Hi, we have a customer for a new aircraft: a patrol service that watches coast, forest and pipelines, mostly at night. They fly with their own crews, have a small workshop and pay for every repair themselves. They want a battery quadcopter with a stabilised thermal camera, and we'd build about 100 a year. Parts and assembly have to stay under 7,000 euros each, or we lose the order.

It should stay up for an hour on one charge and weigh 6 kg ready to fly, battery and camera included. With the rotors turning it may be 1.8 m across at most. It travels in an ordinary car, so once it's taken apart nothing may be longer than 600 mm. The camera has to look all the way round without ever unwinding, and from straight down to 25 degrees above the horizon in level flight. The picture has to stay level when the aircraft leans 30 degrees sideways, and the operator needs it live 5 km away. They fly all year in cold and damp, and landings at 1 m/s are normal.

Repairs are what they asked about most. A flat battery must come off and a fresh one go on without tools. A broken arm or propeller must be changed at the roadside with hex keys and no soldering. People will do this tired and in the dark, so it mustn't be possible to fit the battery backwards or an arm in a place where its motor would turn the wrong way.

## Design

**What an hour in the air asks for**

My weight estimate is 6.9 kg, so each rotor must hold 17 N in hover. That takes 0.43 N m at 2,500 rpm, or 113 W at each shaft and 450 W for four. With losses and electronics the aircraft draws 575 W.

Thirty 21700 cells of 6 Ah, six in series and five in parallel, hold 21.6 V x 30 Ah = 648 Wh. That gives 648 / 575 = 1.13 h to empty. Four in parallel would save 0.43 kg, but 518 Wh against about 522 W is 0.99 h with nothing left.

At the same thrust, hover power falls as the propeller grows. I keep 90 mm between neighbouring tips.

| Propeller | Motor from centre | Width | Draw | Result |
|---|---|---|---|---|
| 18 inch | 387 mm | 1.23 m | 725 W | 0.89 h, too short |
| **24 inch** | 495 mm | 1.60 m | 575 W | 1.13 h |
| 28 inch | 566 mm | 1.84 m | 511 W | too wide |

**Battery above, camera below**

The camera must see straight down and all round, so it hangs under the hub. The battery goes on top, where it lifts off without disturbing anything.

The pack stands on four rails, and two thumb screws enter its tongues. Two taper pins, 72 and 64 mm from the centre, enter their funnels 16 mm before the pack is home; the contacts meet in the last 4 mm. A pack turned round would have to sit 8 mm aside to take the pins, and its tongues would then miss the rails' pockets.

**Arms that come off**

Folding arms would pack as well, but their wires cross a hinge into the hub, so a broken arm has to be unwired. I choose arms that plug in. A 38 mm spigot slides 40 mm into a socket and carries a blind-mate connector. One cone-point screw draws its collar tight.

Two key pins on the spigot enter the socket's floor 8 mm before the contacts. Their angles differ for the two senses of rotation, so an arm enters only a socket of its own sense.

Full thrust is 33 N. At the socket's face, 389 mm from the rotor, it bends the root with 12.8 N m. Strength is easy: even without the rods below, the 54 mm shell with its 1.1 mm wall sees 12,800 / 2,370 = 5.4 MPa, perhaps three times that at a screw hole, and damp PA6-GF30 breaks at about 100 MPa. Vibration is not, because hover shakes the arm at 2,500 / 60 = 42 Hz. Four 3.5 mm carbon rods, bonded into spigot and shells, stiffen each arm. I estimate 49 Hz vertically and 54 Hz sideways, to be confirmed by a tap test.

A laid-up carbon arm would be lighter, but needs hand work on each one. The price decides for moulded glass-filled nylon, and the mass pays for it.

**Rotor drive**

The motor drives the propeller directly.

| | Needed | Available |
|---|---|---|
| Hover | 0.43 N m | 0.6 N m rated |
| Full thrust, 3,550 rpm | 0.86 N m | 1.0 N m peak |

Two 696 bearings, 22.5 mm apart over their outer faces, carry the shaft. Full thrust draws 75 A, which is the cells' limit (5 x 15 A), so it is for seconds only.

The blades fold on 7 mm pivots. The strap above them has holes over the holder's four screws, so a propeller comes off whole.

With one screw circle for all, a propeller of the wrong sense would fit any motor and flip the aircraft at take-off. So the four screws lie on an 18 mm circle for anticlockwise rotors and on a 15 mm circle for clockwise ones. The shaft's head centres the holder: on a wrong motor every hole is 1.5 mm off its thread, with only 0.2 mm of play, and no screw enters.

**A camera that turns without end**

Pan, roll and tilt share one drive: a 40 x 8 mm frameless motor, two 6803 bearings and a hollow shaft for the cables. Pan has a slip ring; pins stop the other two axes just past their ranges.

The roll axis slopes by 25 degrees, so levelling a 30 degree lean takes asin(sin 30 / cos 25) = 33.5 degrees of roll. It has 40.

| Axis | Needed | Rated / peak |
|---|---|---|
| Tilt, roll | about 0.01 N m: 1.05 kg, 1 mm out of balance (estimates) | 0.1 / 0.28 N m |
| Pan | none from gravity when level | 0.1 / 0.28 N m |

In a 30 degree lean, 0.1 N m holds the pan axis only if the centre of mass lies within 0.1 / (10.3 N x 0.5) = 19 mm of it. That needs measuring. A brass weight balances the camera, and four silicone dampers carry the gimbal.

**Legs**

Retracting legs would clear the view, but add drives to an aircraft that is already heavy. Each fixed leg is three 5 mm carbon rods, with its foot 235 mm from the centre. The level camera hangs 33 mm above the ground. A landing at 1 m/s brings 0.5 x 6.9 x 1² = 3.5 J. It pushes the outer rod against the end of a blind hole, so the glue there isn't alone.

**Pieces and processes at 100 aircraft a year**

| Pieces | Material | Process | What it asks of the shape |
|---|---|---|---|
| Arm shells, 400 of each half | PA6-GF30 | injection moulding | even 1.1 mm wall, draft from the seam |
| Battery box and cap, tip housings, camera case, pan arm | PA12 | powder printing, paint | thin walls with bosses; no tools to pay for |
| Hub, motor mounts, rails, leg brackets, yoke | 6061-T6 | milling | inside corners that a cutter can reach |
| Sockets, spigots, motor and gimbal bodies | 6061-T6 | turning, then milling or drilling | bearing and spigot seats round one axis |
| Blade holders | 7075-T6 | milling | pivots in one piece with the plate |
| Deck, bottom plate, gimbal plate | 6061-T6 | laser cutting | flat |
| Motor shafts | 420 stainless | turning, hardening, grinding | plain diameters |

Cells, blades, carbon rods, motor cores, bearings, speed controllers, radios, camera core, slip ring and connectors are bought.

**Wires**

The battery feeds the power board in the hub. From there XT30 plugs lead to the arm sockets, and each arm has its own 40 A speed controller with its fins in the rotor's wash. An arming switch on the hub sets a latch that cuts the supply of all seven drives. Gimbal power and data pass the slip ring and run through the hollow shafts and a channel in the yoke. The 2.4 GHz radio has two long antennas on the hub's outside.

**Assembly and repair**

1. Bolt the sockets into the hub; fit the boards and radios to the bottom plate and close the hub from below.
2. Screw on the legs and hang the gimbal.
3. Close the deck with rails and battery plug.
4. Plug in and lock the finished arms, then add antennas, battery and propellers.

In the field, an arm is one screw and a pull, a propeller four screws, a leg two, though the override receiver must first come off one of the legs. The speed controller comes out through a hatch under the arm, on leads with slack.

**Check against the brief**

| Target | Verdict |
|---|---|
| One hour | to be tested; 1.13 h calculated, less with cold cells or wind |
| 6 kg | missed: 6.9 kg estimated, mainly through nylon and aluminium where laminate would be lighter. Arms, hub and housings must lose 0.47 kg plus the parachute's weight (see below), with laminate costed for them; four cells in parallel, with full thrust held to their 60 A, then save 0.43 kg and last 518 / (575 x (6.0 / 6.9)^1.5) = 1.11 h |
| 1.8 m across | met, 1.60 m |
| 600 mm packed | met: folded propeller 540, arm 497, body 489 over the feet; long antennas unscrewed |
| Camera's view | range met: endless pan, 90 degrees down, 30 up; a clear view all round missed (see below) |
| Level in a 30 degree lean | range met; pan torque to be tested |
| Picture at 5 km | to be tested |
| Landing at 1 m/s | to be tested |
| Cold and damp | to be tested |
| Battery without tools, one way round | met |
| Arm and propeller with hex keys; both keyed to their sense | met for finished arms and propellers; single blades and motors aren't keyed yet (see below) |
| 7,000 euros | not shown: parts and assembly, parachute included, must be costed before release; moulded arms, printed housings and one gimbal drive used three times serve it |

Weak spots that stay open:
- The motors have only bearing shields and varnish, so this is no aircraft for heavy rain. The buyer must say whether it has to fly in it; if so, the motors need sealed bearings and potted windings.
- On the way to full thrust (59 Hz) the rotors pass both estimated arm frequencies, and a climb or gust can hold them there. The shaking has to be measured; if it is too strong, the arms need thicker rods.
- The controller must hold roll within 20 degrees until take-off and again for landing, or the camera can strike the ground. With the drives cut it can't, so the gimbal needs a parking catch.
- Single blades fit holders of either sense. So spare propellers come assembled and are changed whole; whoever fits blades in the workshop has to check them against the holder's screw circle, until pivots and blade eyes are made to differ with the sense.
- Motors fit arms of either sense, and on the wrong arm one would take propellers of the wrong sense. So whoever changes a motor in the workshop has to run it without its propeller first: with the 18 mm circle it must turn anticlockwise seen from above, with the 15 mm circle clockwise, and always against both its neighbours. The screws between motor and mount, and those between mount and arm, must get a pattern for each sense, too.

Weak spots I don't accept:
- With one rotor out, the aircraft can't be kept under control, and it falls on whoever is below. It needs a parachute that opens by itself and stops the rotors; its weight and lowest working height have to be worked out.
- The legs cross the picture when the camera looks level, and the arm tips and rotors when it looks 25 degrees up. The buyer must say whether turning the aircraft to clear the view is enough; if not, retracting legs and a lower camera have to be worked out.

The model below still lacks every change named here and in the table; the weight, the cost, the parachute, the open weak spots and the buyer's answers on view and rain hold up its release.

design.py (build123d, millimetres) builds the pieces and their assembly, and ends with product, the parts list, where each made piece names the folder of its shop programs. Its other words: bodies: what moves as one, the first standing still; joins: how the copies of a body hold; joints: a tree, each at 0 in the pose drawn; stops: copies that meet at the end of a range; cables: drawn only; order: each copy with the way it comes from, and how far; show: about six seconds of the product at work; yearly: how many are made in a year; spec: the ratings, loads, sizes and flows of such a product; drives: what moves each axis; tools: tool points with their payload; balances: it walks, flies, swims or balances. Part 1 of 4:

FILE: design.py
"""Surveillance quadcopter of the 6 kg class: four plug-in arms with direct-drive rotors and folding blades
a quick-change battery box, four rod legs, and a three-axis camera gimbal on dampers."""

import functools
import math

from build123d import *


def circle_of(count, radius, start=0):
    """Points evenly round a circle, the first at the angle start."""
    turns = [math.radians(start + 360 * k / count) for k in range(count)]
    return [(radius * math.cos(a), radius * math.sin(a)) for a in turns]


def corners(x, y):
    return [(x, y), (-x, y), (-x, -y), (x, -y)]


def turned_by(angle, x, y):
    c, s = math.cos(math.radians(angle)), math.sin(math.radians(angle))
    return (x * c - y * s, x * s + y * c)


def eightfold(x, y):
    """A point beside one arm, its mirror image, and both again for the other arms, anticlockwise."""
    return [turned_by(a, x, side * y) for a in ARMS for side in (-1, 1)]


# Threads and holes
PITCH = {2: 0.4, 2.5: 0.45, 3: 0.5, 4: 0.7, 5: 0.8}
CLEAR = {2: 2.2, 2.2: 2.5, 2.5: 2.8, 2.9: 3.3, 3: 3.4, 4: 4.5}
PILOT = {2.2: 1.7, 2.9: 2.3}  # for thread-forming screws
INSERT_D, INSERT_L = 4, 4  # M3 heat-set insert
BOND, FINE_BOND = 0.2, 0.1  # glue lines on sintered and on moulded pieces

# The aircraft
ARMS = (0, 90, 180, 270)
ARM_Z = 284  # the arms' axis above the ground
MOTOR_R = 495
SENSE = (1, -1, 1, -1)  # seen from above; 1 is anticlockwise
ROTOR_ANGLE = (75, 37, -11, 110)
RADIO_BAY, SWITCH_BAY, ANTENNA_BAY, VIDEO_BAY = BAYS = (45, 135, 225, 315)  # between the arms

# Hub
HUB_FACE, HUB_CORNER, HUB_H = 98, 30, 52
HUB_Z = ARM_Z - HUB_H / 2
HUB_SIDE = (HUB_FACE + HUB_CORNER) / math.sqrt(2)  # the faces between the arms
HUB_BAND, HUB_STEP = 17, 0.6  # the lower band stands proud
HUB_FACE_WALL, HUB_SIDE_WALL, HUB_INSIDE_R = 3, 1.3, 4.5
HUB_BOSS, HUB_BOSS_R, HUB_THREAD = (86, 35.5), 3.2, 8  # the legs' bosses are as high as their thread
HUB_POST = (94.5, 27.5)  # posts in the corners of the arms' faces hand the arms' moments straight to the deck
HUB_SCREWS, DECK_SCREWS = eightfold(*HUB_BOSS), eightfold(*HUB_POST)
PLATE_T, DECK_T = 1, 0.8  # the bottom plate spreads the radios' heat to the hub's wall and the rotors' wash
BELLY_Z, DECK_Z = HUB_Z - PLATE_T, HUB_Z + HUB_H
SMA_Y, SMA_D, SMA_HOLE = 20, 6.35, 6.5  # SMA, 1/4-36
SWITCH_D, SWITCH_HOLE = 12, 12.2
STACK_HOLES = corners(22.5, 22.5)  # M3 on a 45 square
STANDOFF_H, SOFT_MOUNT_H, BOARD_T = 8, 16, 1.6
POWER_Z = HUB_Z + STANDOFF_H
PILOT_Z = POWER_Z + BOARD_T + SOFT_MOUNT_H
POWER_HALF, POWER_CORNER, AUTOPILOT_W = 40, 24, 53
POWER_OUTLET, POWER_INLET, OUTLET_D, INLET_D = (32.5, 2.5), (34, 14), 2.7, 4.4  # holes for the XT30 sockets and the battery's wires
MODULE_R, MODULE_SIZE, LINK_SIZE, MODULE_SCREW = 62, (12, 40, 36), (10, 36, 20), 14  # radio, video encoder and link radio
MODULE_BAYS = (RADIO_BAY, VIDEO_BAY, ANTENNA_BAY)
PAYLOAD_AT, PAYLOAD_SIZE = (70, 7), (12, 22)  # in the switch's bay
PAYLOAD_SCREWS, PAYLOAD_FLANGE_T = [(0, 16), (0, -16)], 3.5
STUB_R = 72  # the short antenna, in the antennas' bay
WHIP_AT, WHIP_TAB = (88, -50), 9  # the thick short antenna, on a tab
GROMMET_AT, GROMMET_HOLE = (77, 14), 10  # in the video encoder's bay
BATTERY_PLUG_X, PLUG_SIZE, PLUG_FLOAT, PLUG_SCREWS = 34, (15, 39), 0.8, [(0, 26), (0, -26)]  # the deck's shrouded plug floats in its opening

# Arm root; z runs outward along the arm
SPIGOT_D, SPIGOT_L, SPIGOT_BORE, SPIGOT_FLOOR, SPIGOT_PLAY = 38, 40, 36, 2.5, 0.04
LAND_D, LAND_L, ROOT_FLOOR = 42, 6, 1.5  # the spigot is thicker under the lock screw
SOCKET_FLANGE_D, SOCKET_FLANGE_T, SOCKET_PILOT_D, SOCKET_FLAT = 56, 8, 43, 26.8
SOCKET_SCREW_R, SOCKET_EAR_T, SOCKET_NOTCH = 25, 3, 6  # its screws go in from outside
SOCKET_SCREWS = circle_of(4, SOCKET_SCREW_R, 45)
CONNECTOR_D, CONNECTOR_GAP, CONNECTOR_PEG = 20, 3, (0, 12)
# Two key pins on the spigot's nose enter the socket's floor 15 before home, 8 before the contacts: at one roll only, and in a socket of their own sense only
KEY_D, KEY_L, KEY_HOLE, KEY_R, KEY_ANGLES = 4, 18, 4.1, 16, {1: (270, 150), -1: (270, 60)}
KEYS = {sense: [turned_by(a, KEY_R, 0) for a in angles] for sense, angles in KEY_ANGLES.items()}
KEY_SEATS = [*KEYS[1], KEYS[-1][1]]
SOCKET_FLOOR = SOCKET_FLANGE_T - SPIGOT_L - CONNECTOR_GAP
SOCKET_STEP = SOCKET_FLANGE_T - LAND_L - 0.5
SOCKET_OUT = [(SPIGOT_D + 2, SOCKET_FLOOR - ROOT_FLOOR, 0.5), (SPIGOT_D + 2, -5), (SOCKET_PILOT_D - 0.05, -3.5), (SOCKET_PILOT_D - 0.05, 0),
              (SOCKET_FLANGE_D, 0, 0.3), (SOCKET_FLANGE_D, SOCKET_FLANGE_T, 0.6)]
SOCKET_IN = [(CONNECTOR_D, SOCKET_FLOOR - ROOT_FLOOR), (CONNECTOR_D, SOCKET_FLOOR, 0.3), (SPIGOT_D, SOCKET_FLOOR), (SPIGOT_D, SOCKET_STEP, 1),
             (LAND_D, SOCKET_STEP), (LAND_D, SOCKET_FLANGE_T, 0.5)]
ROOT_D, ROOT_WALL, COLLAR_T, SLEEVE_END, ROOT_SCREW_Z = 54, 1.1, 2, 17, 12
SLEEVE_D, SLEEVE_BORE, SLEEVE_LOBE_R = ROOT_D - 2 * ROOT_WALL - FINE_BOND, 47, 3
SPIGOT_OUT = [(SPIGOT_D - SPIGOT_PLAY, -SPIGOT_L, 0.6), (SPIGOT_D - SPIGOT_PLAY, -LAND_L), (LAND_D - SPIGOT_PLAY, -LAND_L, 0.5), (LAND_D - SPIGOT_PLAY, 0),
              (ROOT_D, 0, 0.3), (ROOT_D, COLLAR_T), (SLEEVE_D, COLLAR_T), (SLEEVE_D, SLEEVE_END, 0.6)]
SPIGOT_IN = [(CONNECTOR_D, -SPIGOT_L, 0.3), (CONNECTOR_D, SPIGOT_FLOOR - SPIGOT_L), (SPIGOT_BORE, SPIGOT_FLOOR - SPIGOT_L), (SPIGOT_BORE, SLEEVE_END)]
SPIGOT_X = HUB_FACE + SOCKET_FLANGE_T
# The lock screw's cone bears on the inner flank of an offset countersink: it presses the spigot down on the bore and draws the collar against the flange
LOCK_Z, LOCK_OFFSET, LOCK_SINK, LOCK_PILOT, LOCK_TIP, LOCK_SCREW_L = 3.5, 0.3, 4.5, (1.5, 2), 1, 8
LOCK_SEAT = (LAND_D - SPIGOT_PLAY) / 2
ROOT_SCREWS = 8
ROOT_ANGLES = [360 * k / ROOT_SCREWS for k in range(ROOT_SCREWS)]

# Arm; x is measured from the hub's centre, z from the arm's axis
ARM_WALL, TIP_WALL, LIP_H = ROOT_WALL, 1.5, 3
ARM_START, ARM_ROUND, RAMP_END, ARM_END = SPIGOT_X + COLLAR_T, 128, 446, 456
ARM_HALF = 32
ARM_FLANK = [(ARM_HALF - 0.15, -4), (ARM_HALF, 0), (ARM_HALF - 0.2, 6)]  # with draft from the halves' seam
ARM_ROWS = [(185, [(14, -26), *ARM_FLANK, (13, 28)]), (424, [(16, -22), *ARM_FLANK, (13, 25.5)])]  # corners of one side, from below
ARM_EDGE_R = 6
# Four carbon spars, bonded in the spigot and along ribs of the shells, make the arm ring above the rotor's speed in hover
SPAR_D, SPAR_L, SPAR_START, SPAR_R, SPAR_ANGLES, SPAR_RIB = 3.5, 310, 110, 23, (62, -26), (1, 1.3)
CRADLE_L, CRADLE_GAP, CRADLE_HALF, CRADLE_RIB = 36, 2, 1.7, (1.3, 1.5)  # two ribs cradle a spar's outer end, where cold and damp shear its bond most
SPARS = [(side * y, z) for y, z in (turned_by(a, SPAR_R, 0) for a in SPAR_ANGLES) for side in (1, -1)]  # y and z; the upper pair first
SPAR_SEATS, SPAR_HOLE, SPAR_DEPTH = [(-z, y) for y, z in SPARS], SPAR_D + FINE_BOND, SPIGOT_X + SLEEVE_END - SPAR_START  # in the spigot
TIP_HALF, TIP_TOP, TIP_BOTTOM, TIP_TOP_R, TIP_BOTTOM_R = 34, 8.5, -21, 3, 8
TIP_SHOULDER, TIP_NOSE, NOSE_HALF, LIGHT_Z = 511, 542.5, 13, -8
ESC_X, ESC_SIZE, ESC_Z, ESC_EAR, ESC_EAR_Z = 367.5, (69, 35, 18), -25.5, 39.5, -17.5
ESC_SOCKET, ESC_SOCKET_SIZE = (ESC_X + 24, -12), (13, 6.5, 3)  # the motor's keyed socket
HATCH = (2 * ESC_EAR + 9, ESC_SIZE[1] + 1, 4.2)  # for the speed controller
FRAME_SCREWS, FRAME_T, FRAME_TOP = (317, 418), 1.6, -11
FRAME_SIDE = [(311, -30), (311, -17), (319, FRAME_TOP), (400, FRAME_TOP), (423, -22), (423, -30)]
LENS_OUT = [(7.9, -7, 0.4), (7.9, 0), (10, 0), (10, 2.2, 1.2)]
LENS_IN = [(5.1, -7), (5.1, 0)]
MOUNT_D, MOUNT_NECK_D, MOUNT_H, MOUNT_SHOULDER, MOUNT_WALL, MOUNT_TOP = 60, 52, 20.5, 16, 1.2, 2
MOUNT_EAR, MOUNT_EAR_T, MOUNT_WINDOW, MOUNT_WINDOW_Z = (81, 24), 3, 9, 8.5
MOUNT_SCREWS = corners(35.5, 7)

# Rotor motor; z = 0 is its seat
MOTOR_Z = TIP_TOP + MOUNT_H
MOTOR_D, MOTOR_PILOT_D = 63, 20
MOTOR_SCREWS = circle_of(4, 15, 45)  # M3 on 30
# M3 on 18 for anticlockwise rotors and on 15 for clockwise ones, so that a propeller fits only a motor of its own sense
HOLDER_SCREW_R = {1: 9, -1: 7.5}
HOLDER_SCREWS = {sense: circle_of(4, r, 45) for sense, r in HOLDER_SCREW_R.items()}
BEARING_696, BEARING_6803, BEARING_688 = (6, 15, 5), (17, 26, 5), (8, 16, 5)
BASE_LOW, BASE_RIM, BASE_FLOOR, BASE_PAD, BASE_TOP = -1.5, 8, 1.5, 4.5, 21
BASE_RIM_R, BASE_PAD_R, BASE_NECK_D = 30, 18.5, 23
STATOR_Z, STATOR_H, STATOR_D, STATOR_BORE, STATOR_SLOTS, POLES = 11, 8, 56, 20, 24, 28
BASE_OUT = [(MOTOR_PILOT_D - 0.1, BASE_LOW, 0.3), (MOTOR_PILOT_D - 0.1, 0), (MOTOR_D, 0, 0.5), (MOTOR_D, BASE_RIM), (BASE_NECK_D, BASE_RIM),
            (BASE_NECK_D, STATOR_Z), (STATOR_BORE - 0.04, STATOR_Z), (STATOR_BORE - 0.04, BASE_TOP, 0.4)]
SEAT_696, SEAT_6803, SEAT_688 = (bearing[1] - 0.01 for bearing in (BEARING_696, BEARING_6803, BEARING_688))  # light press, M7
BASE_IN = [(SEAT_696, BASE_LOW, 0.3), (SEAT_696, BASE_LOW + 5), (13, BASE_LOW + 5), (13, BASE_TOP - 5), (SEAT_696, BASE_TOP - 5), (SEAT_696, BASE_TOP, 0.3)]
VENT_CUT_D, VENT_R = 16, 37  # vents are arcs about points on this radius
BASE_VENTS, BASE_VENT_Z = [p for k, p in enumerate(circle_of(12, VENT_R)) if k != 6], (2.5, 5.5)
BELL_VENTS, BELL_VENT_Z = circle_of(6, VENT_R), (25.5, 27)
LEAD_Z, LEAD_D, BOOT_D, BOOT_NECK = 4, 5, 8, (6, 2)  # the lead leaves in a boot through a closed hole, under the base's rim
RING_Z, RING_TOP, RING_BORE = 8.5, 22.5, 60.6
BELL_TOP, BELL_BOSS, BELL_ROOF, BELL_PAD, BELL_PAD_D, BELL_HUB_D, BELL_INSIDE_D = 31, 32.5, 29.3, 27.5, 25, 11, 58.6
BELL_OUT = [(RING_BORE - 0.04, BASE_TOP, 0.3), (RING_BORE - 0.04, RING_TOP), (MOTOR_D, RING_TOP), (MOTOR_D, BELL_TOP, 1), (BELL_PAD_D, BELL_TOP), (BELL_PAD_D, BELL_BOSS, 0.3)]
BELL_IN = [(6, BASE_TOP), (6, BELL_BOSS)]  # the shaft is pressed in
BELL_NOSE_D, BELL_NOSE_TOP = 8.4, 22.5  # bears on the inner ring only
SPOKES, SPOKE_W, BELL_WINDOW, BASE_WINDOW = 6, 4.5, (15, 27), (19.5, 28.5)
CLIP_6 = (5.7, 0.7, 1.3, 2.7, 2.4, 1.5, 1.2)  # DIN 471: groove, thickness, back, lug height, lug width, gap, hole
CLIP_17 = (16.2, 1, 2.3, 3.8, 3.4, 3.3, 1.7)
SHAFT_D, SHAFT_SEAT_D, SHAFT_HEAD_D = BEARING_696[0] - 0.02, BELL_IN[0][0] + 0.03, 8  # it slips through the bearings, on retaining compound
SHAFT_OUT = [(SHAFT_D, BASE_LOW - 2.5, 0.4), (SHAFT_D, BASE_LOW - 0.8), (5.7, BASE_LOW - 0.8), (5.7, BASE_LOW), (SHAFT_D, BASE_LOW), (SHAFT_D, BASE_TOP + 1),
             (SHAFT_SEAT_D, BASE_TOP + 2), (SHAFT_SEAT_D, BELL_BOSS), (SHAFT_HEAD_D - 0.04, BELL_BOSS), (SHAFT_HEAD_D - 0.04, BELL_BOSS + 4, 0.5)]

# Propeller; z = 0 is the holder's seat
HOLDER_W, HOLDER_T, PIVOT_R, STRAP_W, STRAP_T = 15, 5, 25, 21, 2
STRAP_MIDDLE_D, STRAP_KEY_HOLE = 28, 7.5  # the holder's screws, on either circle, pass the strap, so the propeller comes off whole
PIVOT_D, BLADE_ROOT_T, BLADE_EYE_D, BLADE_NECK = 7, 5.5, 20, 20
# Each root lies between two flat washers, on a boss of the holder; the strap is screwed down on the bosses
WASHER_BORE, WASHER_D, WASHER_T, JAW_PLAY = 10, 18, 1, 0.05
BLADE_Z = HOLDER_T + WASHER_T
STRAP_Z = BLADE_Z + BLADE_ROOT_T + JAW_PLAY + WASHER_T
FRICTION_RING = (PIVOT_D, 1.2)  # an O-ring inside the upper washer, squeezed by an eighth
FOLD_POST_X, FOLD_POST_D = 10, 6  # a folded blade's flat flank meets a post as high as the jaws
FOLD = 180 - math.degrees(math.asin((BLADE_EYE_D + FOLD_POST_D) / 2 / (PIVOT_R - FOLD_POST_X)))
BLADE_LAND = 0.5  # at both edges
# From the pivot: distance, chord, thickness, angle, and the leading edge's y and z
BLADE_ROWS = [(7, 16, 4.5, 0, 8, 2.75), (14, 17.5, 4.5, 1, 8.5, 2.9), (28, 26, 4.1, 12, 10.5, 4.4), (46, 42, 3.6, 18, 14, 6.6), (70, 52, 3.2, 17.5, 17, 8),
              (100, 51, 2.8, 14, 18, 8.8), (140, 45, 2.4, 11, 17, 9.6), (190, 36, 2, 8.5, 14, 10.6), (235, 27, 1.7, 7, 10.5, 11.5), (258, 21.5, 1.5, 6.5, 7.5, 11.8),
              (270, 16.5, 1.5, 6, 4, 10.6), (280, 8, 1.5, 6, -2.5, 5)]

# Legs, for the arm along +x
ROD_D, ROD_L, ROD_FOOT_Z = 5, 290, 6
LEG_TOP, LEG_FOOT = (96, 237), (235, 15)  # the outer rod's axis: x and z
LEG_SPREAD, LEG_TAPER = (16, 21), 0.6  # the inner rods at the top: further in, to each side; the share of that at the foot
BRACKET_H, BRACKET_EAR_T, BRACKET_EAR_Y = 18, 7, 27.5
BRACKET_WEB = 4.5  # a landing twists the webs between the rods
SPACER_Z, SPACER_T, FOOT_H, SOLE_T = 117, 3, 15, 1.5
RECEIVER_SIZE, RECEIVER_Z, AERIAL_TIE_Z = (58, 27, 15), 189, 128
COMPASS_SIZE = (20, 12, 4)  # behind the receiver, far from the flight current

# Battery; z = 0 is the top of the rails
RAIL_END, RAIL_W, RAIL_H, RAIL_SCREWS = 130, 14, 10, (58, 80)
RAIL_NECK, RAIL_NECK_W = 78, 8  # its inner end is narrower
LOCK_L, LOCK_GAP = 16, 1.5  # the lock screws press on the tongues before their heads seat
RAIL_POCKET, RAIL_POCKET_W, TONGUE_PLAY, TONGUE_H = (85, 123), 10, (1.2, 0.5), RAIL_H - 0.5  # play at each end and side
GUIDES = [(VIDEO_BAY, 72, 0), (SWITCH_BAY, 64, 2)]  # bay, radius, and how far the funnel is drawn out to a slot
GUIDE_D, GUIDE_H, GUIDE_NOSE, GUIDE_SHANK, GUIDE_SEAT = 6, 16, (2, 4), (4, 8), 4.05
FUNNEL_D, FUNNEL_H, FUNNEL_THROAT = 11, 4, 6.4
# The live pack has the touch-proof sockets, and stands on its tongues and two feet with their face clear of the ground
PACK_FEET, PACK_FOOT_D = [(70, 45), (-70, -45)], 8
PACK_SOCKET_SIZE, PACK_SOCKET_Z, PACK_SOCKET_SCREWS, MATING_Z, CONTACT_L = (12, 36), 7, [(0, 22), (0, -22)], -7, 6
BATTERY_Z = DECK_Z + DECK_T + RAIL_H
BOX_L, BOX_W, BOX_H, BOX_R, BOX_TOP_R, BOX_WALL, BOX_Z = 190, 122, 114, 14, 9, 1, 5
BOX_SCREW_Z = 11
BOX_SCREWS = [(x, s * BOX_W / 2, 90 * s) for s in (-1, 1) for x in (-51, -5)] + [(s * BOX_L / 2, y, 90 - 90 * s) for s in (-1, 1) for y in (-23, 23)]
HOOD_TOP, HOOD_BOTTOM, HOOD_HALF, HOOD_OUT, HOOD_WALL, HOOD_LIP = 104, 69, (46, 27), 7, 1.4, (1.4, 3)
CAP_SKIRT, CAP_SIZE, CAP_H, CAP_OPENING, CAP_SCREWS = (98, 85, 2), (83, 74), 10, (72, 62), corners(45.5, 16)
GNSS_HOLES, GNSS_Z = corners(18, 18), 3
CELL_D, CELL_L, CELL_PITCH, SERIES, PARALLEL, CELL_Z = 21.2, 70, 22.8, 6, 5, 19  # 21700
CELL_X = [(k - (SERIES - 1) / 2) * CELL_PITCH for k in range(SERIES)]
CELL_Y = [(k - (PARALLEL - 1) / 2) * CELL_PITCH for k in range(PARALLEL)]
STRIP_T, STRIP_W, STRIP_TAB, FOAM_T, FOAM_SQUEEZE = 0.3, 14, 18, 2, 0.6
CELL_BUTTON_D, CELL_BUTTON_H, INSULATOR_T = 10, 0.5, 0.4  # fish paper lies between the strips and the cans' rims at every plus end
GRID_T, GRID_Z, GRID_EAR_X, GUARD_SCREW_Y = 4, (22, 82), 79, 30
GRID_PLATE, GRID_RIB, GRID_RIB_H = 1.6, 1.4, 6.2  # the cell holders are ribbed like an egg crate
GRID_SCREW_Y, GRID_ACCESS_D = (46, -38), 6.5  # the upper holder is turned over, so that its wide holes lie over the lower one's screws

# Gimbal drive, three alike; z = 0 is the output flange's face
CAN_D, CAN_FRONT, CAN_FLOOR, CAN_END, DRIVE_SEAT, CAP_END = 47, 0.5, 10, 25.8, 29.2, 34
CAN_SCREWS, FLANGE_SCREWS, SEAT_WALL, SEAT_HOLE = circle_of(4, 21.75, 45), circle_of(4, 11.25, 45), 2.6, 39
FRONT_BEARING_Z, REAR_BEARING_Z, DRIVE_STACK_Z, SPACER_RING_H, FLANGE_T = 5, 26.8, 14.4, 2.4, 3.5
DRIVE_OD, DRIVE_STACK, DRIVE_HEAD, DRIVE_GAP_D, DRIVE_BORE = 40, 8, 3.6, 25.5, 17  # frameless motor 40 x 8
JOURNAL_D, PRELOAD_H = DRIVE_BORE - 0.02, 1.4  # a slip fit for retaining compound; the wave washer's working height
PRELOAD_TOP = REAR_BEARING_Z + BEARING_6803[2] + PRELOAD_H
CAN_OUT = [(CAN_D, CAN_FRONT, 0.5), (CAN_D, CAN_END, 0.3)]
CAN_IN = [(44.6, CAN_FRONT), (44.6, 4), (23.5, 4), (23.5, FRONT_BEARING_Z), (SEAT_6803, FRONT_BEARING_Z), (SEAT_6803, CAN_FLOOR, 0.3), (38.6, CAN_FLOOR),
          (38.6, DRIVE_STACK_Z), (DRIVE_OD + 0.05, DRIVE_STACK_Z), (DRIVE_OD + 0.05, CAN_END, 0.3)]
CAN_GROOVE = (14.4, 22.3, 8.6)  # radii and floor
CAP_PILOT_Z, CAP_EAR_Z, CAP_NOTCH = 23, 27, 4.2
DRIVE_CAP_SCREWS = circle_of(2, 21.75, 90)  # they hold the cap down on the wave washer while the drive is built
END_CAP_OUT = [(DRIVE_OD, CAP_PILOT_Z, 0.3), (DRIVE_OD, CAN_END), (CAN_D, CAN_END), (CAN_D, DRIVE_SEAT), (SEAT_HOLE - 0.2, DRIVE_SEAT), (SEAT_HOLE - 0.2, CAP_END, 0.4)]
END_CAP_IN = [(38, CAP_PILOT_Z), (38, REAR_BEARING_Z), (26.03, REAR_BEARING_Z, 0.3), (26.03, PRELOAD_TOP), (21.5, PRELOAD_TOP), (21.5, CAP_END)]
CLIP_Z, MAGNET_Z, MAGNET_D, HOLLOW_END, HOLLOW_BORE = 34.2, 35.5, 27, 37.5, 13
HOLLOW_OUT = [(16.9, -1.5, 0.3), (16.9, 0), (28, 0, 0.3), (28, FLANGE_T), (19.5, FLANGE_T), (19.5, FRONT_BEARING_Z), (JOURNAL_D, FRONT_BEARING_Z), (JOURNAL_D, CLIP_Z),
              (16.2, CLIP_Z), (16.2, CLIP_Z + 1.1), (JOURNAL_D, CLIP_Z + 1.1), (JOURNAL_D, HOLLOW_END, 0.3)]
HOLLOW_IN = [(HOLLOW_BORE, -1.5, 0.4), (HOLLOW_BORE, HOLLOW_END, 0.4)]
SPACER_RING_OUT, SPACER_RING_IN = [(19.6, 0), (19.6, SPACER_RING_H)], [(17.1, 0), (17.1, SPACER_RING_H)]
ENCODER_R, ENCODER_T, ENCODER_SCREWS, PHASE_HOLE, PHASE_HOLE_D = (13.2, 19.2), 1, [(0, 16.2), (0, -16.2)], (-16.2, 0), 3.2

# Gimbal; x across it, -y forward
PAN_ANGLE, ROLL_SLOPE, TILT_Y, TILT_Z, PAN_Z = 31, 25, -20, 69, 158
ROLL_RANGE, TILT_RANGE = (-40, 40), (-90, 30)  # until take-off the controller keeps roll within 20, clear of the ground
# A finger in the shaft's flange meets pins in the can, 3 degrees beyond each end, so that a hand can't wind up the cables
STOP_D, STOP_HOLE, STOP_R, STOP_Z, FINGER_R = 2, 2.05, 21, (1, 13), (8, 22)
STOP_BEYOND = 3 + math.degrees(math.asin(STOP_D / STOP_R))
ROLL_STOPS, TILT_STOPS = ([turned_by(rest + end + math.copysign(STOP_BEYOND, end), STOP_R, 0) for end in ends] for rest, ends in ((0, ROLL_RANGE), (ROLL_SLOPE, TILT_RANGE)))
DAMPER_R, DAMPER_H, GIMBAL_PLATE_Z, GIMBAL_PLATE_T = 50, 18, 198, 2
DAMPERS = circle_of(4, DAMPER_R, 45)
POST_L = BELLY_Z - GIMBAL_PLATE_Z - GIMBAL_PLATE_T - DAMPER_H
POST_THREAD, SMALL_THREAD = 8, 5  # depths of M3 and M2
POST_OUT = [(13, 0, 0.5), (13, 5), (9, 5), (9, 11), (15, 11), (15, POST_L, 0.5)]
PAN_D, PAN_SKIRT, PAN_TOP = 59, 12, GIMBAL_PLATE_Z - PAN_Z
PAN_OUT = [(PAN_D, PAN_SKIRT, 0.4), (PAN_D, 30.5, 0.6), (56.5, 30.5), (56.5, PAN_TOP)]
PAN_IN = [(57, PAN_SKIRT), (57, DRIVE_SEAT), (SEAT_HOLE, DRIVE_SEAT), (SEAT_HOLE, DRIVE_SEAT + SEAT_WALL), (48.5, DRIVE_SEAT + SEAT_WALL), (48.5, PAN_TOP)]
PAN_SCREWS, PAN_NOTCH = circle_of(4, 26.25), (22, 6)
PAN_GROMMETS, PAN_GROMMET_HOLE = circle_of(2, 16.7), 5  # for the pan motor's and its encoder's leads
SLIP_RING_D, SLIP_RING_SCREWS = 12.5, [(0, 10), (0, -10)]
PAN_ARM_Z, NECK_TOP, REAR_ARM_HALF, REAR_ARM_D, PAN_ARM_WALL = (149, 169.5), 165, 31, (90, 114), 1.8
PAN_COVER_Z, PAN_COVER_T, PAN_COVER_SCREWS = 150.1, 1.6, circle_of(2, 22)
REAR_COVER_TOP, REAR_COVER_T, REAR_SCREWS = 40, 1.6, [(0, -27), (26.5, 34), (-26.5, 34)]
YOKE_LEFT, YOKE_RIGHT, YOKE_BACK, YOKE_T, YOKE_H, YOKE_END, YOKE_R = -55, 70, 72, 10, 24, -16, 36
YOKE_WALL, YOKE_END_R, YOKE_EDGE_R, YOKE_CHANNEL = 1.6, 6, 2, (-9.9, 16)  # the channel's ends on the left and right arm
YOKE_PILOT, YOKE_KEY_HOLE, IDLER_HOLE = 17, 4.2, 10
PIVOT_CAP_D, PIVOT_CAP_WALL = 46, 1.2
TRUNK_D, PAIR_D, PAIR_Z, CLAMP_T = 2.5, 1.4, 3, 3  # the cables in the yoke, and the rubber clamps that hold them
CAMERA_X, CAMERA_COVER_T, CAMERA_WALL, CAMERA_EAR = (-23, 52.5), 2.5, 1.6, (-45, 54, 52)
CAMERA_SIDE = [(-45, -29), (-38, -35), (33, -35), (45, -23), (45, 22), (33, 34), (-36, 34), (-45, 26)]
CAMERA_SCREWS = [(-39.8, 24), (-39.8, -26.5), (20, 29), (20, -30)]  # none lies behind the yoke's arm
COVER_HOLE = 4.1  # wide, so that the cover settles where the idler pin puts it before its screws are tightened
CAMERA_PADS = [((14, -38, 28.5), (13, 10, 9)), ((44, -26, 34), (15, 18, 3)), ((31, 0, -35), (41, 44, 1.6))]  # sighting rib, top pad, sole: centre and size
LENS_AT, SIGHT_AT, SIGHT_SIZE = (10, -2), (42, 6), (6, 16)
CORE_W, CORE_Y, CORE_SCREW, CORE_LENS = 40, (-11, 11), 12, (30, 32)  # its body lies on the tilt axis
TRIM_SIZE, TRIM_AT = (32, 38, 4), (36, 1.5)  # balances the camera about the tilt and roll axes
BEZEL_OUT = [(35.9, -1.5, 0.3), (35.9, 0), (45, 0), (45, 5, 1)]
BEZEL_IN = [(27, -1.5), (27, 0), (30.1, 0), (30.1, 2), (39, 4), (39, 5)]
CONTROLLER_SIZE, CONTROLLER_HOLES, CONTROLLER_AT, CONTROLLER_LUG = (56, 48), corners(24.5, 20.5), (32, 8, -0.5), 6  # its sockets face the cover
IDLER_L, IDLER_SCREWS, IDLER_THREAD = 12, circle_of(3, 11.25, 90), 6.5
IDLER_OUT = [(15.9, -1.5, 0.3), (15.9, 0), (29, 0), (29, IDLER_L, 1)]
IDLER_IN = [(13.5, -1.5), (13.5, IDLER_L - 5), (SEAT_688, IDLER_L - 5), (SEAT_688, IDLER_L, 0.3)]
IDLER_X = CAMERA_X[1] + CAMERA_COVER_T
IDLER_PIN_L = YOKE_RIGHT + YOKE_T - IDLER_X - IDLER_L
IDLER_SEAT_D, IDLER_FLOAT = IDLER_HOLE - 0.03, 0.5  # the pin slips in, and its bearing floats on it
IDLER_GROOVE_D, IDLER_GROOVE = 9, [IDLER_PIN_L - YOKE_T / 2 + side * 1.8 for side in (-1, 1)]  # for the set screw
IDLER_PIN_OUT = [(7.99, -5.5, 0.5), (7.99, IDLER_FLOAT), (IDLER_SEAT_D, IDLER_FLOAT, 0.3), (IDLER_SEAT_D, IDLER_GROOVE[0]), *[(IDLER_GROOVE_D, z) for z in IDLER_GROOVE],
                 (IDLER_SEAT_D, IDLER_GROOVE[1]), (IDLER_SEAT_D, IDLER_PIN_L), (19, IDLER_PIN_L), (19, IDLER_PIN_L + 1.5, 0.6)]

# Long antennas
ANTENNA_KNUCKLE, ANTENNA_L, ANTENNA_BEND, ANTENNA_SPLAY = 23, 216, 55, 18

UP, DOWN = (Align.CENTER, Align.CENTER, Align.MIN), (Align.CENTER, Align.CENTER, Align.MAX)
CUT = Mode.SUBTRACT


def chamfered(points, faces=True):
    """(radius, z) along a turned surface given as (diameter, z[, chamfer]); faces: outward, or inward for a bore."""
    way = -1 if faces else 1
    line = [(p[0] / 2, p[1]) for p in points]
    line = [(line[0][0] + way * 9, line[0][1]), *line, (line[-1][0] + way * 9, line[-1][1])]
    out = []
    for before, here, after, given in zip(line, line[1:], line[2:], points):
        if len(given) < 3:
            out.append(here)
            continue
        for other in (before, after):
            share = given[2] / math.dist(here, other)
            out.append(tuple(h + (o - h) * share for h, o in zip(here, other)))
    return out


def half_section(outside, inside=()):
    """The section of a turned piece about z. A bore that stops short of the top is blind."""
    outer = chamfered(outside)
    inner = chamfered(inside, faces=False) if inside else [(0, outer[0][1]), (0, outer[-1][1])]
    if inner[-1][1] < outer[-1][1]:
        inner += [(0, inner[-1][1]), (0, outer[-1][1])]
    with BuildSketch(Plane.XZ) as section:
        Polygon(*outer, *reversed(inner), align=None)
    return section.sketch


def tapped(size, depth):
    """A blind tapped hole below z = 0, with the tap drill's run-out."""
    with BuildPart() as hole:
        Cylinder(size / 2, depth, align=DOWN)
        Cylinder((size - PITCH[size]) / 2, depth + 2 * PITCH[size], align=DOWN)
    return hole.part


def bar(start, end, width):
    """A flat link with round ends."""
    with BuildSketch() as link:
        SlotCenterPoint(tuple((a + b) / 2 for a, b in zip(start, end)), end, width)
    return link.sketch


def blended(shapes, radius):
    """Flat shapes run together, with their hollow corners rounded."""
    with BuildSketch() as whole:
        add(shapes)
        offset(amount=radius)
        offset(amount=-radius)
    return whole.sketch


def sectors(count, radii, spoke, corner):
    """Windows between spokes."""
    with BuildSketch() as windows:
        Circle(radii[1])
        Circle(radii[0], mode=CUT)
        with PolarLocations(radii[1] / 2, count):
            Rectangle(radii[1] + 2, spoke, mode=CUT)
        fillet(windows.vertices(), corner)
    return windows.sketch


def radial(angle, radius, z):
    """On a cylinder about z, looking outward."""
    return Rot(0, 0, angle) * Pos(radius, 0, z) * Rot(0, 90, 0)


# ---------------------------------------------------------------- hub


def octagon(face, side, radius):
    """face: to the arms' faces; side: to the faces between them."""
    with BuildSketch() as shape:
        Polygon(*eightfold(face, side * math.sqrt(2) - face), align=None)
        fillet(shape.vertices(), radius)
    return shape.sketch


def hub_hollow(bosses):
    with BuildSketch() as hollow:
        Polygon(*eightfold(HUB_FACE - HUB_FACE_WALL, (HUB_SIDE - HUB_STEP - HUB_SIDE_WALL) * math.sqrt(2) - HUB_FACE + HUB_FACE_WALL), align=None)
        with Locations(*bosses):
            Circle(HUB_BOSS_R, mode=CUT)
        offset(amount=-HUB_INSIDE_R)
        offset(amount=HUB_INSIDE_R)
    return hollow.sketch


def make_hub_body():
    with BuildPart() as hub:
        extrude(octagon(HUB_FACE, HUB_SIDE, 4), HUB_BAND)
        extrude(octagon(HUB_FACE, HUB_SIDE - HUB_STEP, 4), HUB_H)
        extrude(hub_hollow(DECK_SCREWS + HUB_SCREWS), HUB_H, mode=CUT)
        with BuildSketch(Plane.XY.offset(HUB_THREAD)):
            add(hub_hollow(DECK_SCREWS))
        extrude(amount=HUB_H, mode=CUT)
        with Locations(*[(x, y, HUB_H) for x, y in DECK_SCREWS]):
            add(tapped(3, HUB_THREAD), mode=CUT)
        with Locations(*HUB_SCREWS):
            Cylinder(1.5, HUB_THREAD, align=UP, mode=CUT)
        with Locations(*[radial(a, HUB_FACE, HUB_H / 2) for a in ARMS]):
            Cylinder(SOCKET_PILOT_D / 2, 2 * HUB_FACE_WALL + 1, mode=CUT)
            with Locations(*SOCKET_SCREWS):
                Cylinder(1.5, 2 * HUB_FACE_WALL + 1, mode=CUT)
        with Locations(radial(ANTENNA_BAY, HUB_SIDE, HUB_H / 2)):
            with Locations((0, SMA_Y), (0, -SMA_Y)):
                Cylinder(SMA_HOLE / 2, 8, mode=CUT)
        with Locations(radial(SWITCH_BAY, HUB_SIDE, HUB_H / 2)):
            Cylinder(SWITCH_HOLE / 2, 8, mode=CUT)  # arming switch
    return hub.part


BELLY_HOLES = {CLEAR[3]: [*HUB_SCREWS, *STACK_HOLES, *DAMPERS, WHIP_AT, *[turned_by(a, MODULE_R, s * MODULE_SCREW) for a in MODULE_BAYS for s in (-1, 1)],
                          *[turned_by(SWITCH_BAY, PAYLOAD_AT[0] + x, PAYLOAD_AT[1] + y) for x, y in PAYLOAD_SCREWS]],
               SMA_HOLE: [turned_by(ANTENNA_BAY, STUB_R, 0)], GROMMET_HOLE: [turned_by(VIDEO_BAY, *GROMMET_AT)]}
DECK_HOLES = {CLEAR[3]: [*DECK_SCREWS, *[turned_by(a, r, 0) for a in BAYS for r in RAIL_SCREWS], *[(BATTERY_PLUG_X + x, y) for x, y in PLUG_SCREWS]]}


def make_bottom_plate():
    with BuildPart() as plate:
        with BuildSketch():
            add(blended([octagon(HUB_FACE, HUB_SIDE, 4), bar(turned_by(0, WHIP_AT[0] - 10, WHIP_AT[1] + 10), WHIP_AT, 2 * WHIP_TAB)], 2))
            for d, places in BELLY_HOLES.items():
                with Locations(*places):
                    Circle(d / 2, mode=CUT)
            with Locations(Rot(0, 0, SWITCH_BAY) * Pos(*PAYLOAD_AT)):
                RectangleRounded(PAYLOAD_SIZE[0] + 0.4, PAYLOAD_SIZE[1] + 0.4, 2.2, mode=CUT)
        extrude(amount=PLATE_T)
    return plate.part


def make_deck():
    with BuildPart() as plate:
        with BuildSketch():
            add(octagon(HUB_FACE, HUB_SIDE + 1.5, 4))
            for d, places in DECK_HOLES.items():
                with Locations(*places):
                    Circle(d / 2, mode=CUT)
            with Locations((BATTERY_PLUG_X, 0)):
                RectangleRounded(PLUG_SIZE[0] + 2 * PLUG_FLOAT, PLUG_SIZE[1] + 2 * PLUG_FLOAT, 4, mode=CUT)
        extrude(amount=DECK_T)
    return plate.part


def socket_notches():
    with BuildSketch() as notches:
        with PolarLocations(SOCKET_SCREW_R + 4, len(SOCKET_SCREWS), 45):
            SlotCenterToCenter(8, SOCKET_NOTCH)
    return notches.sketch


LOCK_PLACE = radial(180, SOCKET_FLAT, SOCKET_FLANGE_T - LOCK_Z)


def make_arm_socket(sense=1):
    with BuildPart() as socket:
        revolve(half_section(SOCKET_OUT, SOCKET_IN), Axis.Z)
        with BuildSketch(Plane.XY.offset(SOCKET_EAR_T)):
            add(socket_notches())
        extrude(amount=SOCKET_FLANGE_T, mode=CUT)
        with Locations(*SOCKET_SCREWS):
            Cylinder(CLEAR[3] / 2, SOCKET_EAR_T, align=UP, mode=CUT)
        with Locations((*CONNECTOR_PEG, SOCKET_FLOOR)):
            Cylinder(1, ROOT_FLOOR, align=DOWN, mode=CUT)
        with Locations(*[(x, y, SOCKET_FLOOR) for x, y in KEYS[sense]]):
            Cylinder(KEY_HOLE / 2, ROOT_FLOOR, align=DOWN, mode=CUT)
        with Locations(*[radial(a, SOCKET_FLAT, SOCKET_FLANGE_T / 2) for a in (0, 180)]):  # flats that clear the leg and start the lock screw's drill
            Box(20, 20, 2, align=UP, mode=CUT)
        with Locations(LOCK_PLACE):
            Cylinder(2, 10, align=DOWN, mode=CUT)
    return socket.part


def make_clockwise_arm_socket():
    return make_arm_socket(-1)


def make_battery_rail():
    with BuildPart() as rail:
        with BuildSketch():
            with Locations(((RAIL_NECK + RAIL_END) / 2, 0)):
                RectangleRounded(RAIL_END - RAIL_NECK, RAIL_W, 1.5)
            add(bar((RAIL_SCREWS[0], 0), (RAIL_SCREWS[1], 0), RAIL_NECK_W))
            offset(amount=3.2)
            offset(amount=-3.2)
            with Locations((sum(RAIL_POCKET) / 2, 0)):
                RectangleRounded(RAIL_POCKET[1] - RAIL_POCKET[0], RAIL_POCKET_W, 3.2, mode=CUT)
            with Locations(*[(x, 0) for x in RAIL_SCREWS]):
                Circle(1.5, mode=CUT)
            with Locations(*[(x, 0) for bay, x, slot in GUIDES]):
                Circle(GUIDE_SEAT / 2, mode=CUT)
        extrude(amount=RAIL_H)
        with Locations(radial(0, RAIL_END, RAIL_H / 2)):
            Cylinder(2.5, 10, align=DOWN, mode=CUT)  # for the lock screw
    return rail.part


def make_power_board():
    with BuildPart() as board:
        with BuildSketch():
            Polygon(*eightfold(POWER_HALF, POWER_CORNER), align=None)
            with Locations(*STACK_HOLES):
                Circle(1.6, mode=CUT)
            with Locations(*eightfold(*POWER_OUTLET)):
                Circle(OUTLET_D / 2, mode=CUT)
            with Locations(POWER_INLET, (POWER_INLET[0], -POWER_INLET[1])):
                Circle(INLET_D / 2, mode=CUT)
        extrude(amount=BOARD_T)
    return board.part


def make_autopilot_board():
    with BuildPart() as board:
        with BuildSketch():
            RectangleRounded(AUTOPILOT_W, AUTOPILOT_W, 4)
            with Locations(*STACK_HOLES):
                Circle(1.6, mode=CUT)
        extrude(amount=BOARD_T)
    return board.part


# ---------------------------------------------------------------- arms


LOCK_SINK_PLACE = radial(180, LOCK_SEAT, LOCK_OFFSET - LOCK_Z)


def make_arm_spigot():
    with BuildPart() as spigot:
        revolve(half_section(SPIGOT_OUT, SPIGOT_IN), Axis.Z)
        with BuildSketch(Plane.XY.offset(COLLAR_T)):
            Circle(SLEEVE_BORE / 2)
            with Locations(*SPAR_SEATS):
                Circle(SLEEVE_LOBE_R, mode=CUT)
            offset(amount=-3.2)
            offset(amount=3.2)
        extrude(amount=SLEEVE_END, mode=CUT)
        with Locations(*[(x, y, SLEEVE_END) for x, y in SPAR_SEATS]):
            Cylinder(SPAR_HOLE / 2, SPAR_DEPTH, align=DOWN, mode=CUT)
        with Locations(*[radial(a, ROOT_D / 2, ROOT_SCREW_Z) for a in ROOT_ANGLES]):
            Cylinder(1.25, 6, align=DOWN, mode=CUT)
        with Locations(LOCK_SINK_PLACE):
            Cylinder(LOCK_PILOT[0] / 2, LOCK_PILOT[1], align=DOWN, mode=CUT)
            Cone(LOCK_PILOT[0] / 2, LOCK_SINK / 2, (LOCK_SINK - LOCK_PILOT[0]) / 2, align=DOWN, mode=CUT)
        with Locations((*CONNECTOR_PEG, -SPIGOT_L)):
            Cylinder(1, SPIGOT_FLOOR, align=UP, mode=CUT)
        with Locations(*[(x, y, -SPIGOT_L) for x, y in KEY_SEATS]):
            Cylinder(1.5, SPIGOT_FLOOR, align=UP, mode=CUT)
    return spigot.part


def faceted(side):
    """One side's rounded corners, as (y, z, radius, first angle, last angle), from its sharp ones."""
    line, arcs = [(0, side[0][1]), *side, (0, side[-1][1])], []
    for before, here, after in zip(line, line[1:], line[2:]):
        first, last = (math.degrees(math.atan2(b[1] - a[1], b[0] - a[0])) - 90 for a, b in ((before, here), (here, after)))
        inward = turned_by((first + last) / 2, -ARM_EDGE_R / math.cos(math.radians(last - first) / 2), 0)
        arcs.append((here[0] + inward[0], here[1] + inward[1], ARM_EDGE_R, first, last))
    return arcs


ROUND_SIDE = [(0, 0, ROOT_D / 2, a - 3, a + 3) for a in (-62, -12, 0, 14, 64)]
TIP_SIDE = [*[(TIP_HALF - TIP_BOTTOM_R, TIP_BOTTOM + TIP_BOTTOM_R, TIP_BOTTOM_R, a, a + 24) for a in (-90, -25)], (TIP_HALF + 0.25 - ARM_EDGE_R, 0, ARM_EDGE_R, -1, 2),
            *[(TIP_HALF - TIP_TOP_R, TIP_TOP - TIP_TOP_R, TIP_TOP_R, a, a + 24) for a in (2, 66)]]


def arm_section(x, side, wall=0):
    """The arm's outline at x, wall further in: rounded corners, and flats or arcs between them."""
    arcs = side + [(-y, z, r, 180 - last, 180 - first) for y, z, r, first, last in reversed(side)]
    on = lambda arc, angle: Vector(x, *(c + d for c, d in zip(arc, turned_by(angle, arc[2] - wall, 0))))
    edges = []
    for arc, following in zip(arcs, arcs[1:] + arcs[:1]):
        first, last = arc[3:]
        edges.append(Edge.make_three_point_arc(on(arc, first), on(arc, (first + last) / 2), on(arc, last)))
        if math.dist(arc[:2], following[:2]) < 0.001:
            edges.append(Edge.make_three_point_arc(on(arc, last), on(arc, last + (following[3] - last) % 360 / 2), on(following, following[3])))
        else:
            edges.append(Edge.make_line(on(arc, last), on(following, following[3])))
    return Wire(edges)


@functools.cache
def arm_body(wall=0):
    rows = [(ARM_START, ROUND_SIDE), (ARM_ROUND, ROUND_SIDE), *[(x, faceted(side)) for x, side in ARM_ROWS], (RAMP_END, TIP_SIDE), (ARM_END, TIP_SIDE)]
    return Solid.make_loft([arm_section(x, side, wall) for x, side in rows], ruled=True)


RAMP_TOP, RAMP_FOOT = Vector(ARM_ROWS[1][0], 0, ARM_ROWS[1][1][-1][1]), Vector(RAMP_END, 0, TIP_TOP)
RAMP = Plane((RAMP_TOP + RAMP_FOOT) / 2, x_dir=RAMP_FOOT - RAMP_TOP, z_dir=(RAMP_FOOT - RAMP_TOP).cross(Vector(0, 1, 0)))
LEAD_CORNER, LEAD_HOLE = RAMP.origin + RAMP.z_dir * (MOTOR_Z + LEAD_Z - RAMP.origin.Z) / RAMP.z_dir.Z, 8
ROOT_SEATS = [radial(0, SPIGOT_X, 0) * radial(a, ROOT_D / 2, ROOT_SCREW_Z) for a in ROOT_ANGLES]
SEAM_SEATS = [seat for seat in ROOT_SEATS if abs(seat.position.Z) < 1]  # these two holes are moulded, half in each shell


def half_shell(keep, drilled):
    with BuildPart() as shell:
        add(arm_body())
        add(arm_body(ARM_WALL), mode=CUT)
        split(bisect_by=Plane.XY, keep=keep)
        with Locations(*(ROOT_SEATS if drilled else SEAM_SEATS)):
            Cylinder(CLEAR[2.5] / 2, 6, mode=CUT)
    return shell.part


def spar_ribs(spars):
    """Ribs from the wall to a pair of spars, which are bonded along their edges."""
    cradle = SPAR_START + SPAR_L - CRADLE_L
    runs = [(SPIGOT_X + SLEEVE_END + 2, cradle - CRADLE_GAP, SPAR_RIB, [0]), (cradle, cradle + CRADLE_L, CRADLE_RIB, [-CRADLE_HALF, CRADLE_HALF])]
    with BuildPart() as ribs:
        for start, end, (edge, root), asides in runs:
            with BuildSketch(Plane.YZ.offset(start)):
                with Locations(*[Pos(y, z) * Rot(0, 0, 180 * (z > 0)) for y, z in spars]):
                    with Locations(*[(aside, 0) for aside in asides]):
                        Polygon((-root / 2, -9), (root / 2, -9), (edge / 2, 0), (-edge / 2, 0), align=None)
                    Circle(SPAR_D / 2 + FINE_BOND, mode=CUT)
            extrude(amount=end - start)
    return ribs.part


def make_upper_arm_shell(drilled=True):
    with BuildPart() as shell:
        add(spar_ribs(SPARS[:2]))
        add(arm_body(ARM_WALL / 2), mode=Mode.INTERSECT)
        add(half_shell(Keep.TOP, drilled))
        if drilled:
            with Locations(RAMP.location):
                Cylinder(LEAD_HOLE / 2, 6, mode=CUT)  # for the grommet of the motor's lead
    return shell.part


def make_lower_arm_shell(drilled=True):
    inside = ARM_HALF - ARM_WALL
    lip = [(inside + 0.4, -8), (inside + 0.4, 0), (inside - FINE_BOND, 0), (inside - 2 * FINE_BOND, LIP_H), (inside - 1.05, LIP_H), (inside - 1.25, -8)]
    with BuildPart() as shell:
        with BuildSketch(Plane.YZ.offset(ARM_ROWS[0][0] + 2)):  # lips that the upper half is bonded over
            Polygon(*lip, align=None)
            mirror(about=Plane.YZ)
        extrude(amount=ARM_ROWS[1][0] - ARM_ROWS[0][0] - 4)
        with Locations(*[(x, 0, -15) for x in FRAME_SCREWS]):
            Cone(3, 2.8, 12, align=DOWN)
        add(spar_ribs(SPARS[2:]))
        add(arm_body(ARM_WALL / 2), mode=Mode.INTERSECT)
        add(half_shell(Keep.BOTTOM, drilled))
        with Locations(*[(x, 0, -15) for x in FRAME_SCREWS]):
            Cylinder(PILOT[2.9] / 2 + 0.05, 15, align=DOWN, mode=CUT)
        if drilled:
            with BuildSketch(Plane.XY.offset(-12)):
                with Locations((ESC_X, 0)):
                    RectangleRounded(*HATCH)
            extrude(amount=-20, mode=CUT)
    return shell.part


def tip_body(wall=0):
    with BuildPart() as tip:
        with BuildSketch(Plane.XY.offset(TIP_BOTTOM + wall)) as plan:
            side = [(RAMP_END - 20, TIP_HALF), (TIP_SHOULDER, TIP_HALF), (TIP_NOSE, NOSE_HALF)]
            Polygon(*[(x, -y) for x, y in side], *reversed(side), align=None)
            fillet(plan.vertices().group_by(Axis.X)[1], 32)
            fillet(plan.vertices().group_by(Axis.X)[-1], 10)
            if wall:
                offset(amount=-wall)
        extrude(amount=TIP_TOP - TIP_BOTTOM - 2 * wall)
        for end, radius in ((0, TIP_BOTTOM_R), (-1, TIP_TOP_R)):
            fillet([e for e in tip.edges().group_by(Axis.Z)[end] if e.center().X > RAMP_END], radius - wall)
        split(bisect_by=Plane.YZ.offset(ARM_END + wall))
    return tip.part

def make_tip_housing():
    with BuildPart() as tip:
        add(tip_body())
        extrude(Face(arm_section(RAMP_END + 0.5, TIP_SIDE, ARM_WALL + BOND)), ARM_END - RAMP_END, dir=(1, 0, 0))  # tongue
        add(tip_body(TIP_WALL), mode=CUT)
        extrude(Face(arm_section(RAMP_END, TIP_SIDE, 2.6)), ARM_END - RAMP_END + 3, dir=(1, 0, 0), mode=CUT)
        with BuildPart():  # ribs that take the thrust from the bosses to the walls
            with Locations(*[(MOTOR_R + x, 0, TIP_TOP) for x, y in MOUNT_SCREWS[:2]]):
                Box(1.4, 2 * TIP_HALF, 10.5, align=DOWN)
            add(tip_body(TIP_WALL / 2), mode=Mode.INTERSECT)
        with Locations((MOTOR_R, 0, TIP_TOP)):
            with Locations(*[(x, y, -TIP_WALL - 0.3) for x, y in MOUNT_SCREWS]):
                Cylinder(4.2, 6, align=DOWN)
            with Locations(*[(x + math.copysign(0.3, -x), y, -1) for x, y in MOUNT_SCREWS]):
                Cylinder(3.1, 2, align=DOWN)
            with Locations(*MOUNT_SCREWS):
                Cylinder(INSERT_D / 2, 6.5, align=DOWN, mode=CUT)
        with BuildSketch(Plane.XY.offset(TIP_TOP)):  # centres the motor mount
            with Locations((MOTOR_R, 0)):
                Circle(MOUNT_D / 2 - MOUNT_WALL - 0.3)
                Circle(MOUNT_D / 2 - MOUNT_WALL - 1.8, mode=CUT)
        extrude(amount=2)
        with Locations(radial(0, TIP_NOSE, LIGHT_Z)):
            Cylinder(LENS_OUT[0][0] / 2 + BOND, 4, align=DOWN, mode=CUT)
    return tip.part


def make_controller_frame():
    saddle = lambda wall: Solid.make_loft([arm_section(x, faceted(side), wall) for x, side in ARM_ROWS], ruled=True)
    ears = [ESC_X - ESC_EAR, ESC_X + ESC_EAR]
    with BuildPart() as frame:
        with BuildSketch(Plane.XZ) as side:
            Polygon(*reversed(FRAME_SIDE), align=None)
            fillet([v for v in side.vertices() if v.Y > -20], 5)
        extrude(amount=40, both=True)
        add(saddle(-FRAME_T), mode=Mode.INTERSECT)
        with BuildSketch(Plane.XY.offset(ESC_Z - 0.5)):
            for screw_x, ear_x in zip(FRAME_SCREWS, ears):
                add(bar((screw_x, 0), (ear_x, 0), 9))
        extrude(amount=7)
        add(saddle(-0.02), mode=CUT)
        with Locations(*[(x, 0, ESC_EAR_Z) for x in ears]):
            Cylinder(3.5, ESC_EAR_Z - ESC_Z, align=DOWN)
            Cylinder(PILOT[2.2] / 2, 6, align=DOWN, mode=CUT)
        with Locations((ESC_X, 0, -20)):
            Box(ESC_SIZE[0] + 0.6, ESC_SIZE[1] + 0.6, 20, mode=CUT)
        with Locations(*[(x, 0, -24) for x in FRAME_SCREWS]):
            Cylinder(CLEAR[2.9] / 2, 12, mode=CUT)
    return frame.part


def make_light_lens():
    with BuildPart() as lens:
        revolve(half_section(LENS_OUT, LENS_IN), Axis.Z)
    return lens.part


def make_motor_mount():
    with BuildPart() as mount:
        with BuildSketch() as foot:
            RectangleRounded(*MOUNT_EAR, 5)
            Circle(MOUNT_D / 2)
            fillet([v for v in foot.vertices() if abs(math.hypot(v.X, v.Y) - MOUNT_D / 2) < 0.01 and abs(v.Y) > 1], 4.5)
            with Locations(*MOUNT_SCREWS):
                Circle(CLEAR[3] / 2, mode=CUT)
        extrude(amount=MOUNT_EAR_T)
        Cylinder(MOUNT_D / 2, MOUNT_SHOULDER, align=UP)
        Cylinder(MOUNT_NECK_D / 2, MOUNT_H, align=UP)
        Cylinder(MOUNT_D / 2 - MOUNT_WALL, MOUNT_SHOULDER - MOUNT_WALL, align=UP, mode=CUT)
        Cylinder(MOUNT_NECK_D / 2 - MOUNT_WALL, MOUNT_H - MOUNT_TOP, align=UP, mode=CUT)
        Cylinder(MOTOR_PILOT_D / 2, MOUNT_H, align=UP, mode=CUT)
        with Locations(*MOTOR_SCREWS):
            Cylinder(CLEAR[3] / 2, MOUNT_H, align=UP, mode=CUT)
        with Locations(radial(0, 0, MOUNT_WINDOW_Z)):
            Cylinder(MOUNT_WINDOW / 2, MOUNT_D + 2, mode=CUT)  # cooling air
    return mount.part


# ---------------------------------------------------------------- rotors


def make_motor_base():
    with BuildPart() as base:
        revolve(half_section(BASE_OUT, BASE_IN), Axis.Z)
        for inner, floor in ((BASE_NECK_D / 2, BASE_PAD), (BASE_PAD_R, BASE_FLOOR)):
            with BuildSketch(Plane.XY.offset(floor)):
                Circle(BASE_RIM_R)
                Circle(inner, mode=CUT)
            extrude(amount=BASE_RIM, mode=CUT)
        extrude(sectors(SPOKES, BASE_WINDOW, SPOKE_W, 3.2), BASE_FLOOR, mode=CUT)
        with Locations(*MOTOR_SCREWS):
            Cylinder(1.5, BASE_PAD, align=UP, mode=CUT)
        with Locations(*[(x, y, BASE_VENT_Z[0]) for x, y in BASE_VENTS]):
            Cylinder(VENT_CUT_D / 2, BASE_VENT_Z[1] - BASE_VENT_Z[0], align=UP, mode=CUT)
        with Locations(radial(180, MOTOR_D / 2, LEAD_Z)):
            Cylinder(BOOT_NECK[0] / 2, BOOT_NECK[1] + 0.2, align=DOWN, mode=CUT)
    return base.part


def make_motor_bell(sense=1):
    with BuildPart() as bell:
        revolve(half_section(BELL_OUT, BELL_IN), Axis.Z)
        for inner, roof in ((BELL_NOSE_D, BELL_NOSE_TOP), (BELL_HUB_D, BELL_PAD), (BELL_PAD_D, BELL_ROOF)):
            with BuildSketch(Plane.XY.offset(BASE_TOP)):
                Circle(BELL_INSIDE_D / 2)
                Circle(inner / 2, mode=CUT)
            extrude(amount=roof - BASE_TOP, mode=CUT)
        with BuildSketch(Plane.XY.offset(BELL_ROOF)):
            add(sectors(SPOKES, BELL_WINDOW, SPOKE_W, 3.2))
        extrude(amount=BELL_TOP - BELL_ROOF, mode=CUT)
        with Locations(*[(x, y, BELL_PAD) for x, y in HOLDER_SCREWS[sense]]):
            Cylinder(1.5, BELL_BOSS - BELL_PAD, align=UP, mode=CUT)
        with Locations(*[(x, y, BELL_VENT_Z[0]) for x, y in BELL_VENTS]):
            Cylinder(VENT_CUT_D / 2, BELL_VENT_Z[1] - BELL_VENT_Z[0], align=UP, mode=CUT)
    return bell.part


def make_clockwise_motor_bell():
    return make_motor_bell(-1)


def make_motor_shaft():
    with BuildPart() as shaft:
        revolve(half_section(SHAFT_OUT), Axis.Z)
    return shaft.part


PIVOTS, FOLD_POSTS = circle_of(2, PIVOT_R), circle_of(2, FOLD_POST_X)
PIVOT_STEP = (WASHER_BORE - 0.2, 0.8)  # centres the lower washer


def make_blade_holder(sense=1):
    with BuildPart() as holder:
        with BuildSketch():
            pads = [Pos(x, y) * Circle(WASHER_D / 2, mode=Mode.PRIVATE) for x, y in PIVOTS]
            add(blended([bar(*PIVOTS, HOLDER_W), Circle(BELL_PAD_D / 2, mode=Mode.PRIVATE), *pads], 4.5))
            Circle(SHAFT_HEAD_D / 2, mode=CUT)
            with Locations(*HOLDER_SCREWS[sense]):
                Circle(CLEAR[3] / 2, mode=CUT)
        extrude(amount=HOLDER_T)
        with Locations(*FOLD_POSTS):
            Cylinder(FOLD_POST_D / 2, STRAP_Z, align=UP)
        with Locations(*PIVOTS):
            Cylinder(PIVOT_STEP[0] / 2, HOLDER_T + PIVOT_STEP[1], align=UP)
            Cylinder((PIVOT_D - JAW_PLAY) / 2, STRAP_Z, align=UP)
        chamfer(holder.edges().group_by(Axis.Z)[-1], 0.3)
        with Locations(*PIVOTS):
            Cylinder(2, STRAP_Z, align=UP, mode=CUT)
    return holder.part


def make_clockwise_blade_holder():
    return make_blade_holder(-1)


def make_blade_strap():
    with BuildPart() as strap:
        with BuildSketch():
            add(blended([bar(*PIVOTS, STRAP_W), Circle(STRAP_MIDDLE_D / 2, mode=Mode.PRIVATE)], 6))
            with Locations(*circle_of(4, sum(HOLDER_SCREW_R.values()) / 2, 45)):
                Circle(STRAP_KEY_HOLE / 2, mode=CUT)
            with Locations(*PIVOTS):
                Circle(CLEAR[4] / 2, mode=CUT)
        extrude(amount=STRAP_T)
    return strap.part


def even(rows, count=40):
    """Rows at even steps, on smooth curves through the given ones."""
    rates = [[(v - u) / (b[0] - a[0]) for u, v in zip(a, b)] for a, b in zip(rows, rows[1:])]
    slopes = [rates[0], *([2 * p * q / (p + q) if p * q > 0 else 0 for p, q in zip(a, b)] for a, b in zip(rates, rates[1:])), rates[-1]]
    out = []
    for i in range(count):
        x = rows[0][0] + (rows[-1][0] - rows[0][0]) * i / (count - 1)
        k = max(j for j in range(len(rows) - 1) if rows[j][0] <= x)
        step = rows[k + 1][0] - rows[k][0]
        t = (x - rows[k][0]) / step
        out.append([(1 + 2 * t) * (1 - t) ** 2 * a + t * (1 - t) ** 2 * step * p + t * t * (3 - 2 * t) * b + t * t * (t - 1) * step * q
                    for a, b, p, q in zip(rows[k], rows[k + 1], slopes[k], slopes[k + 1])])
    return out
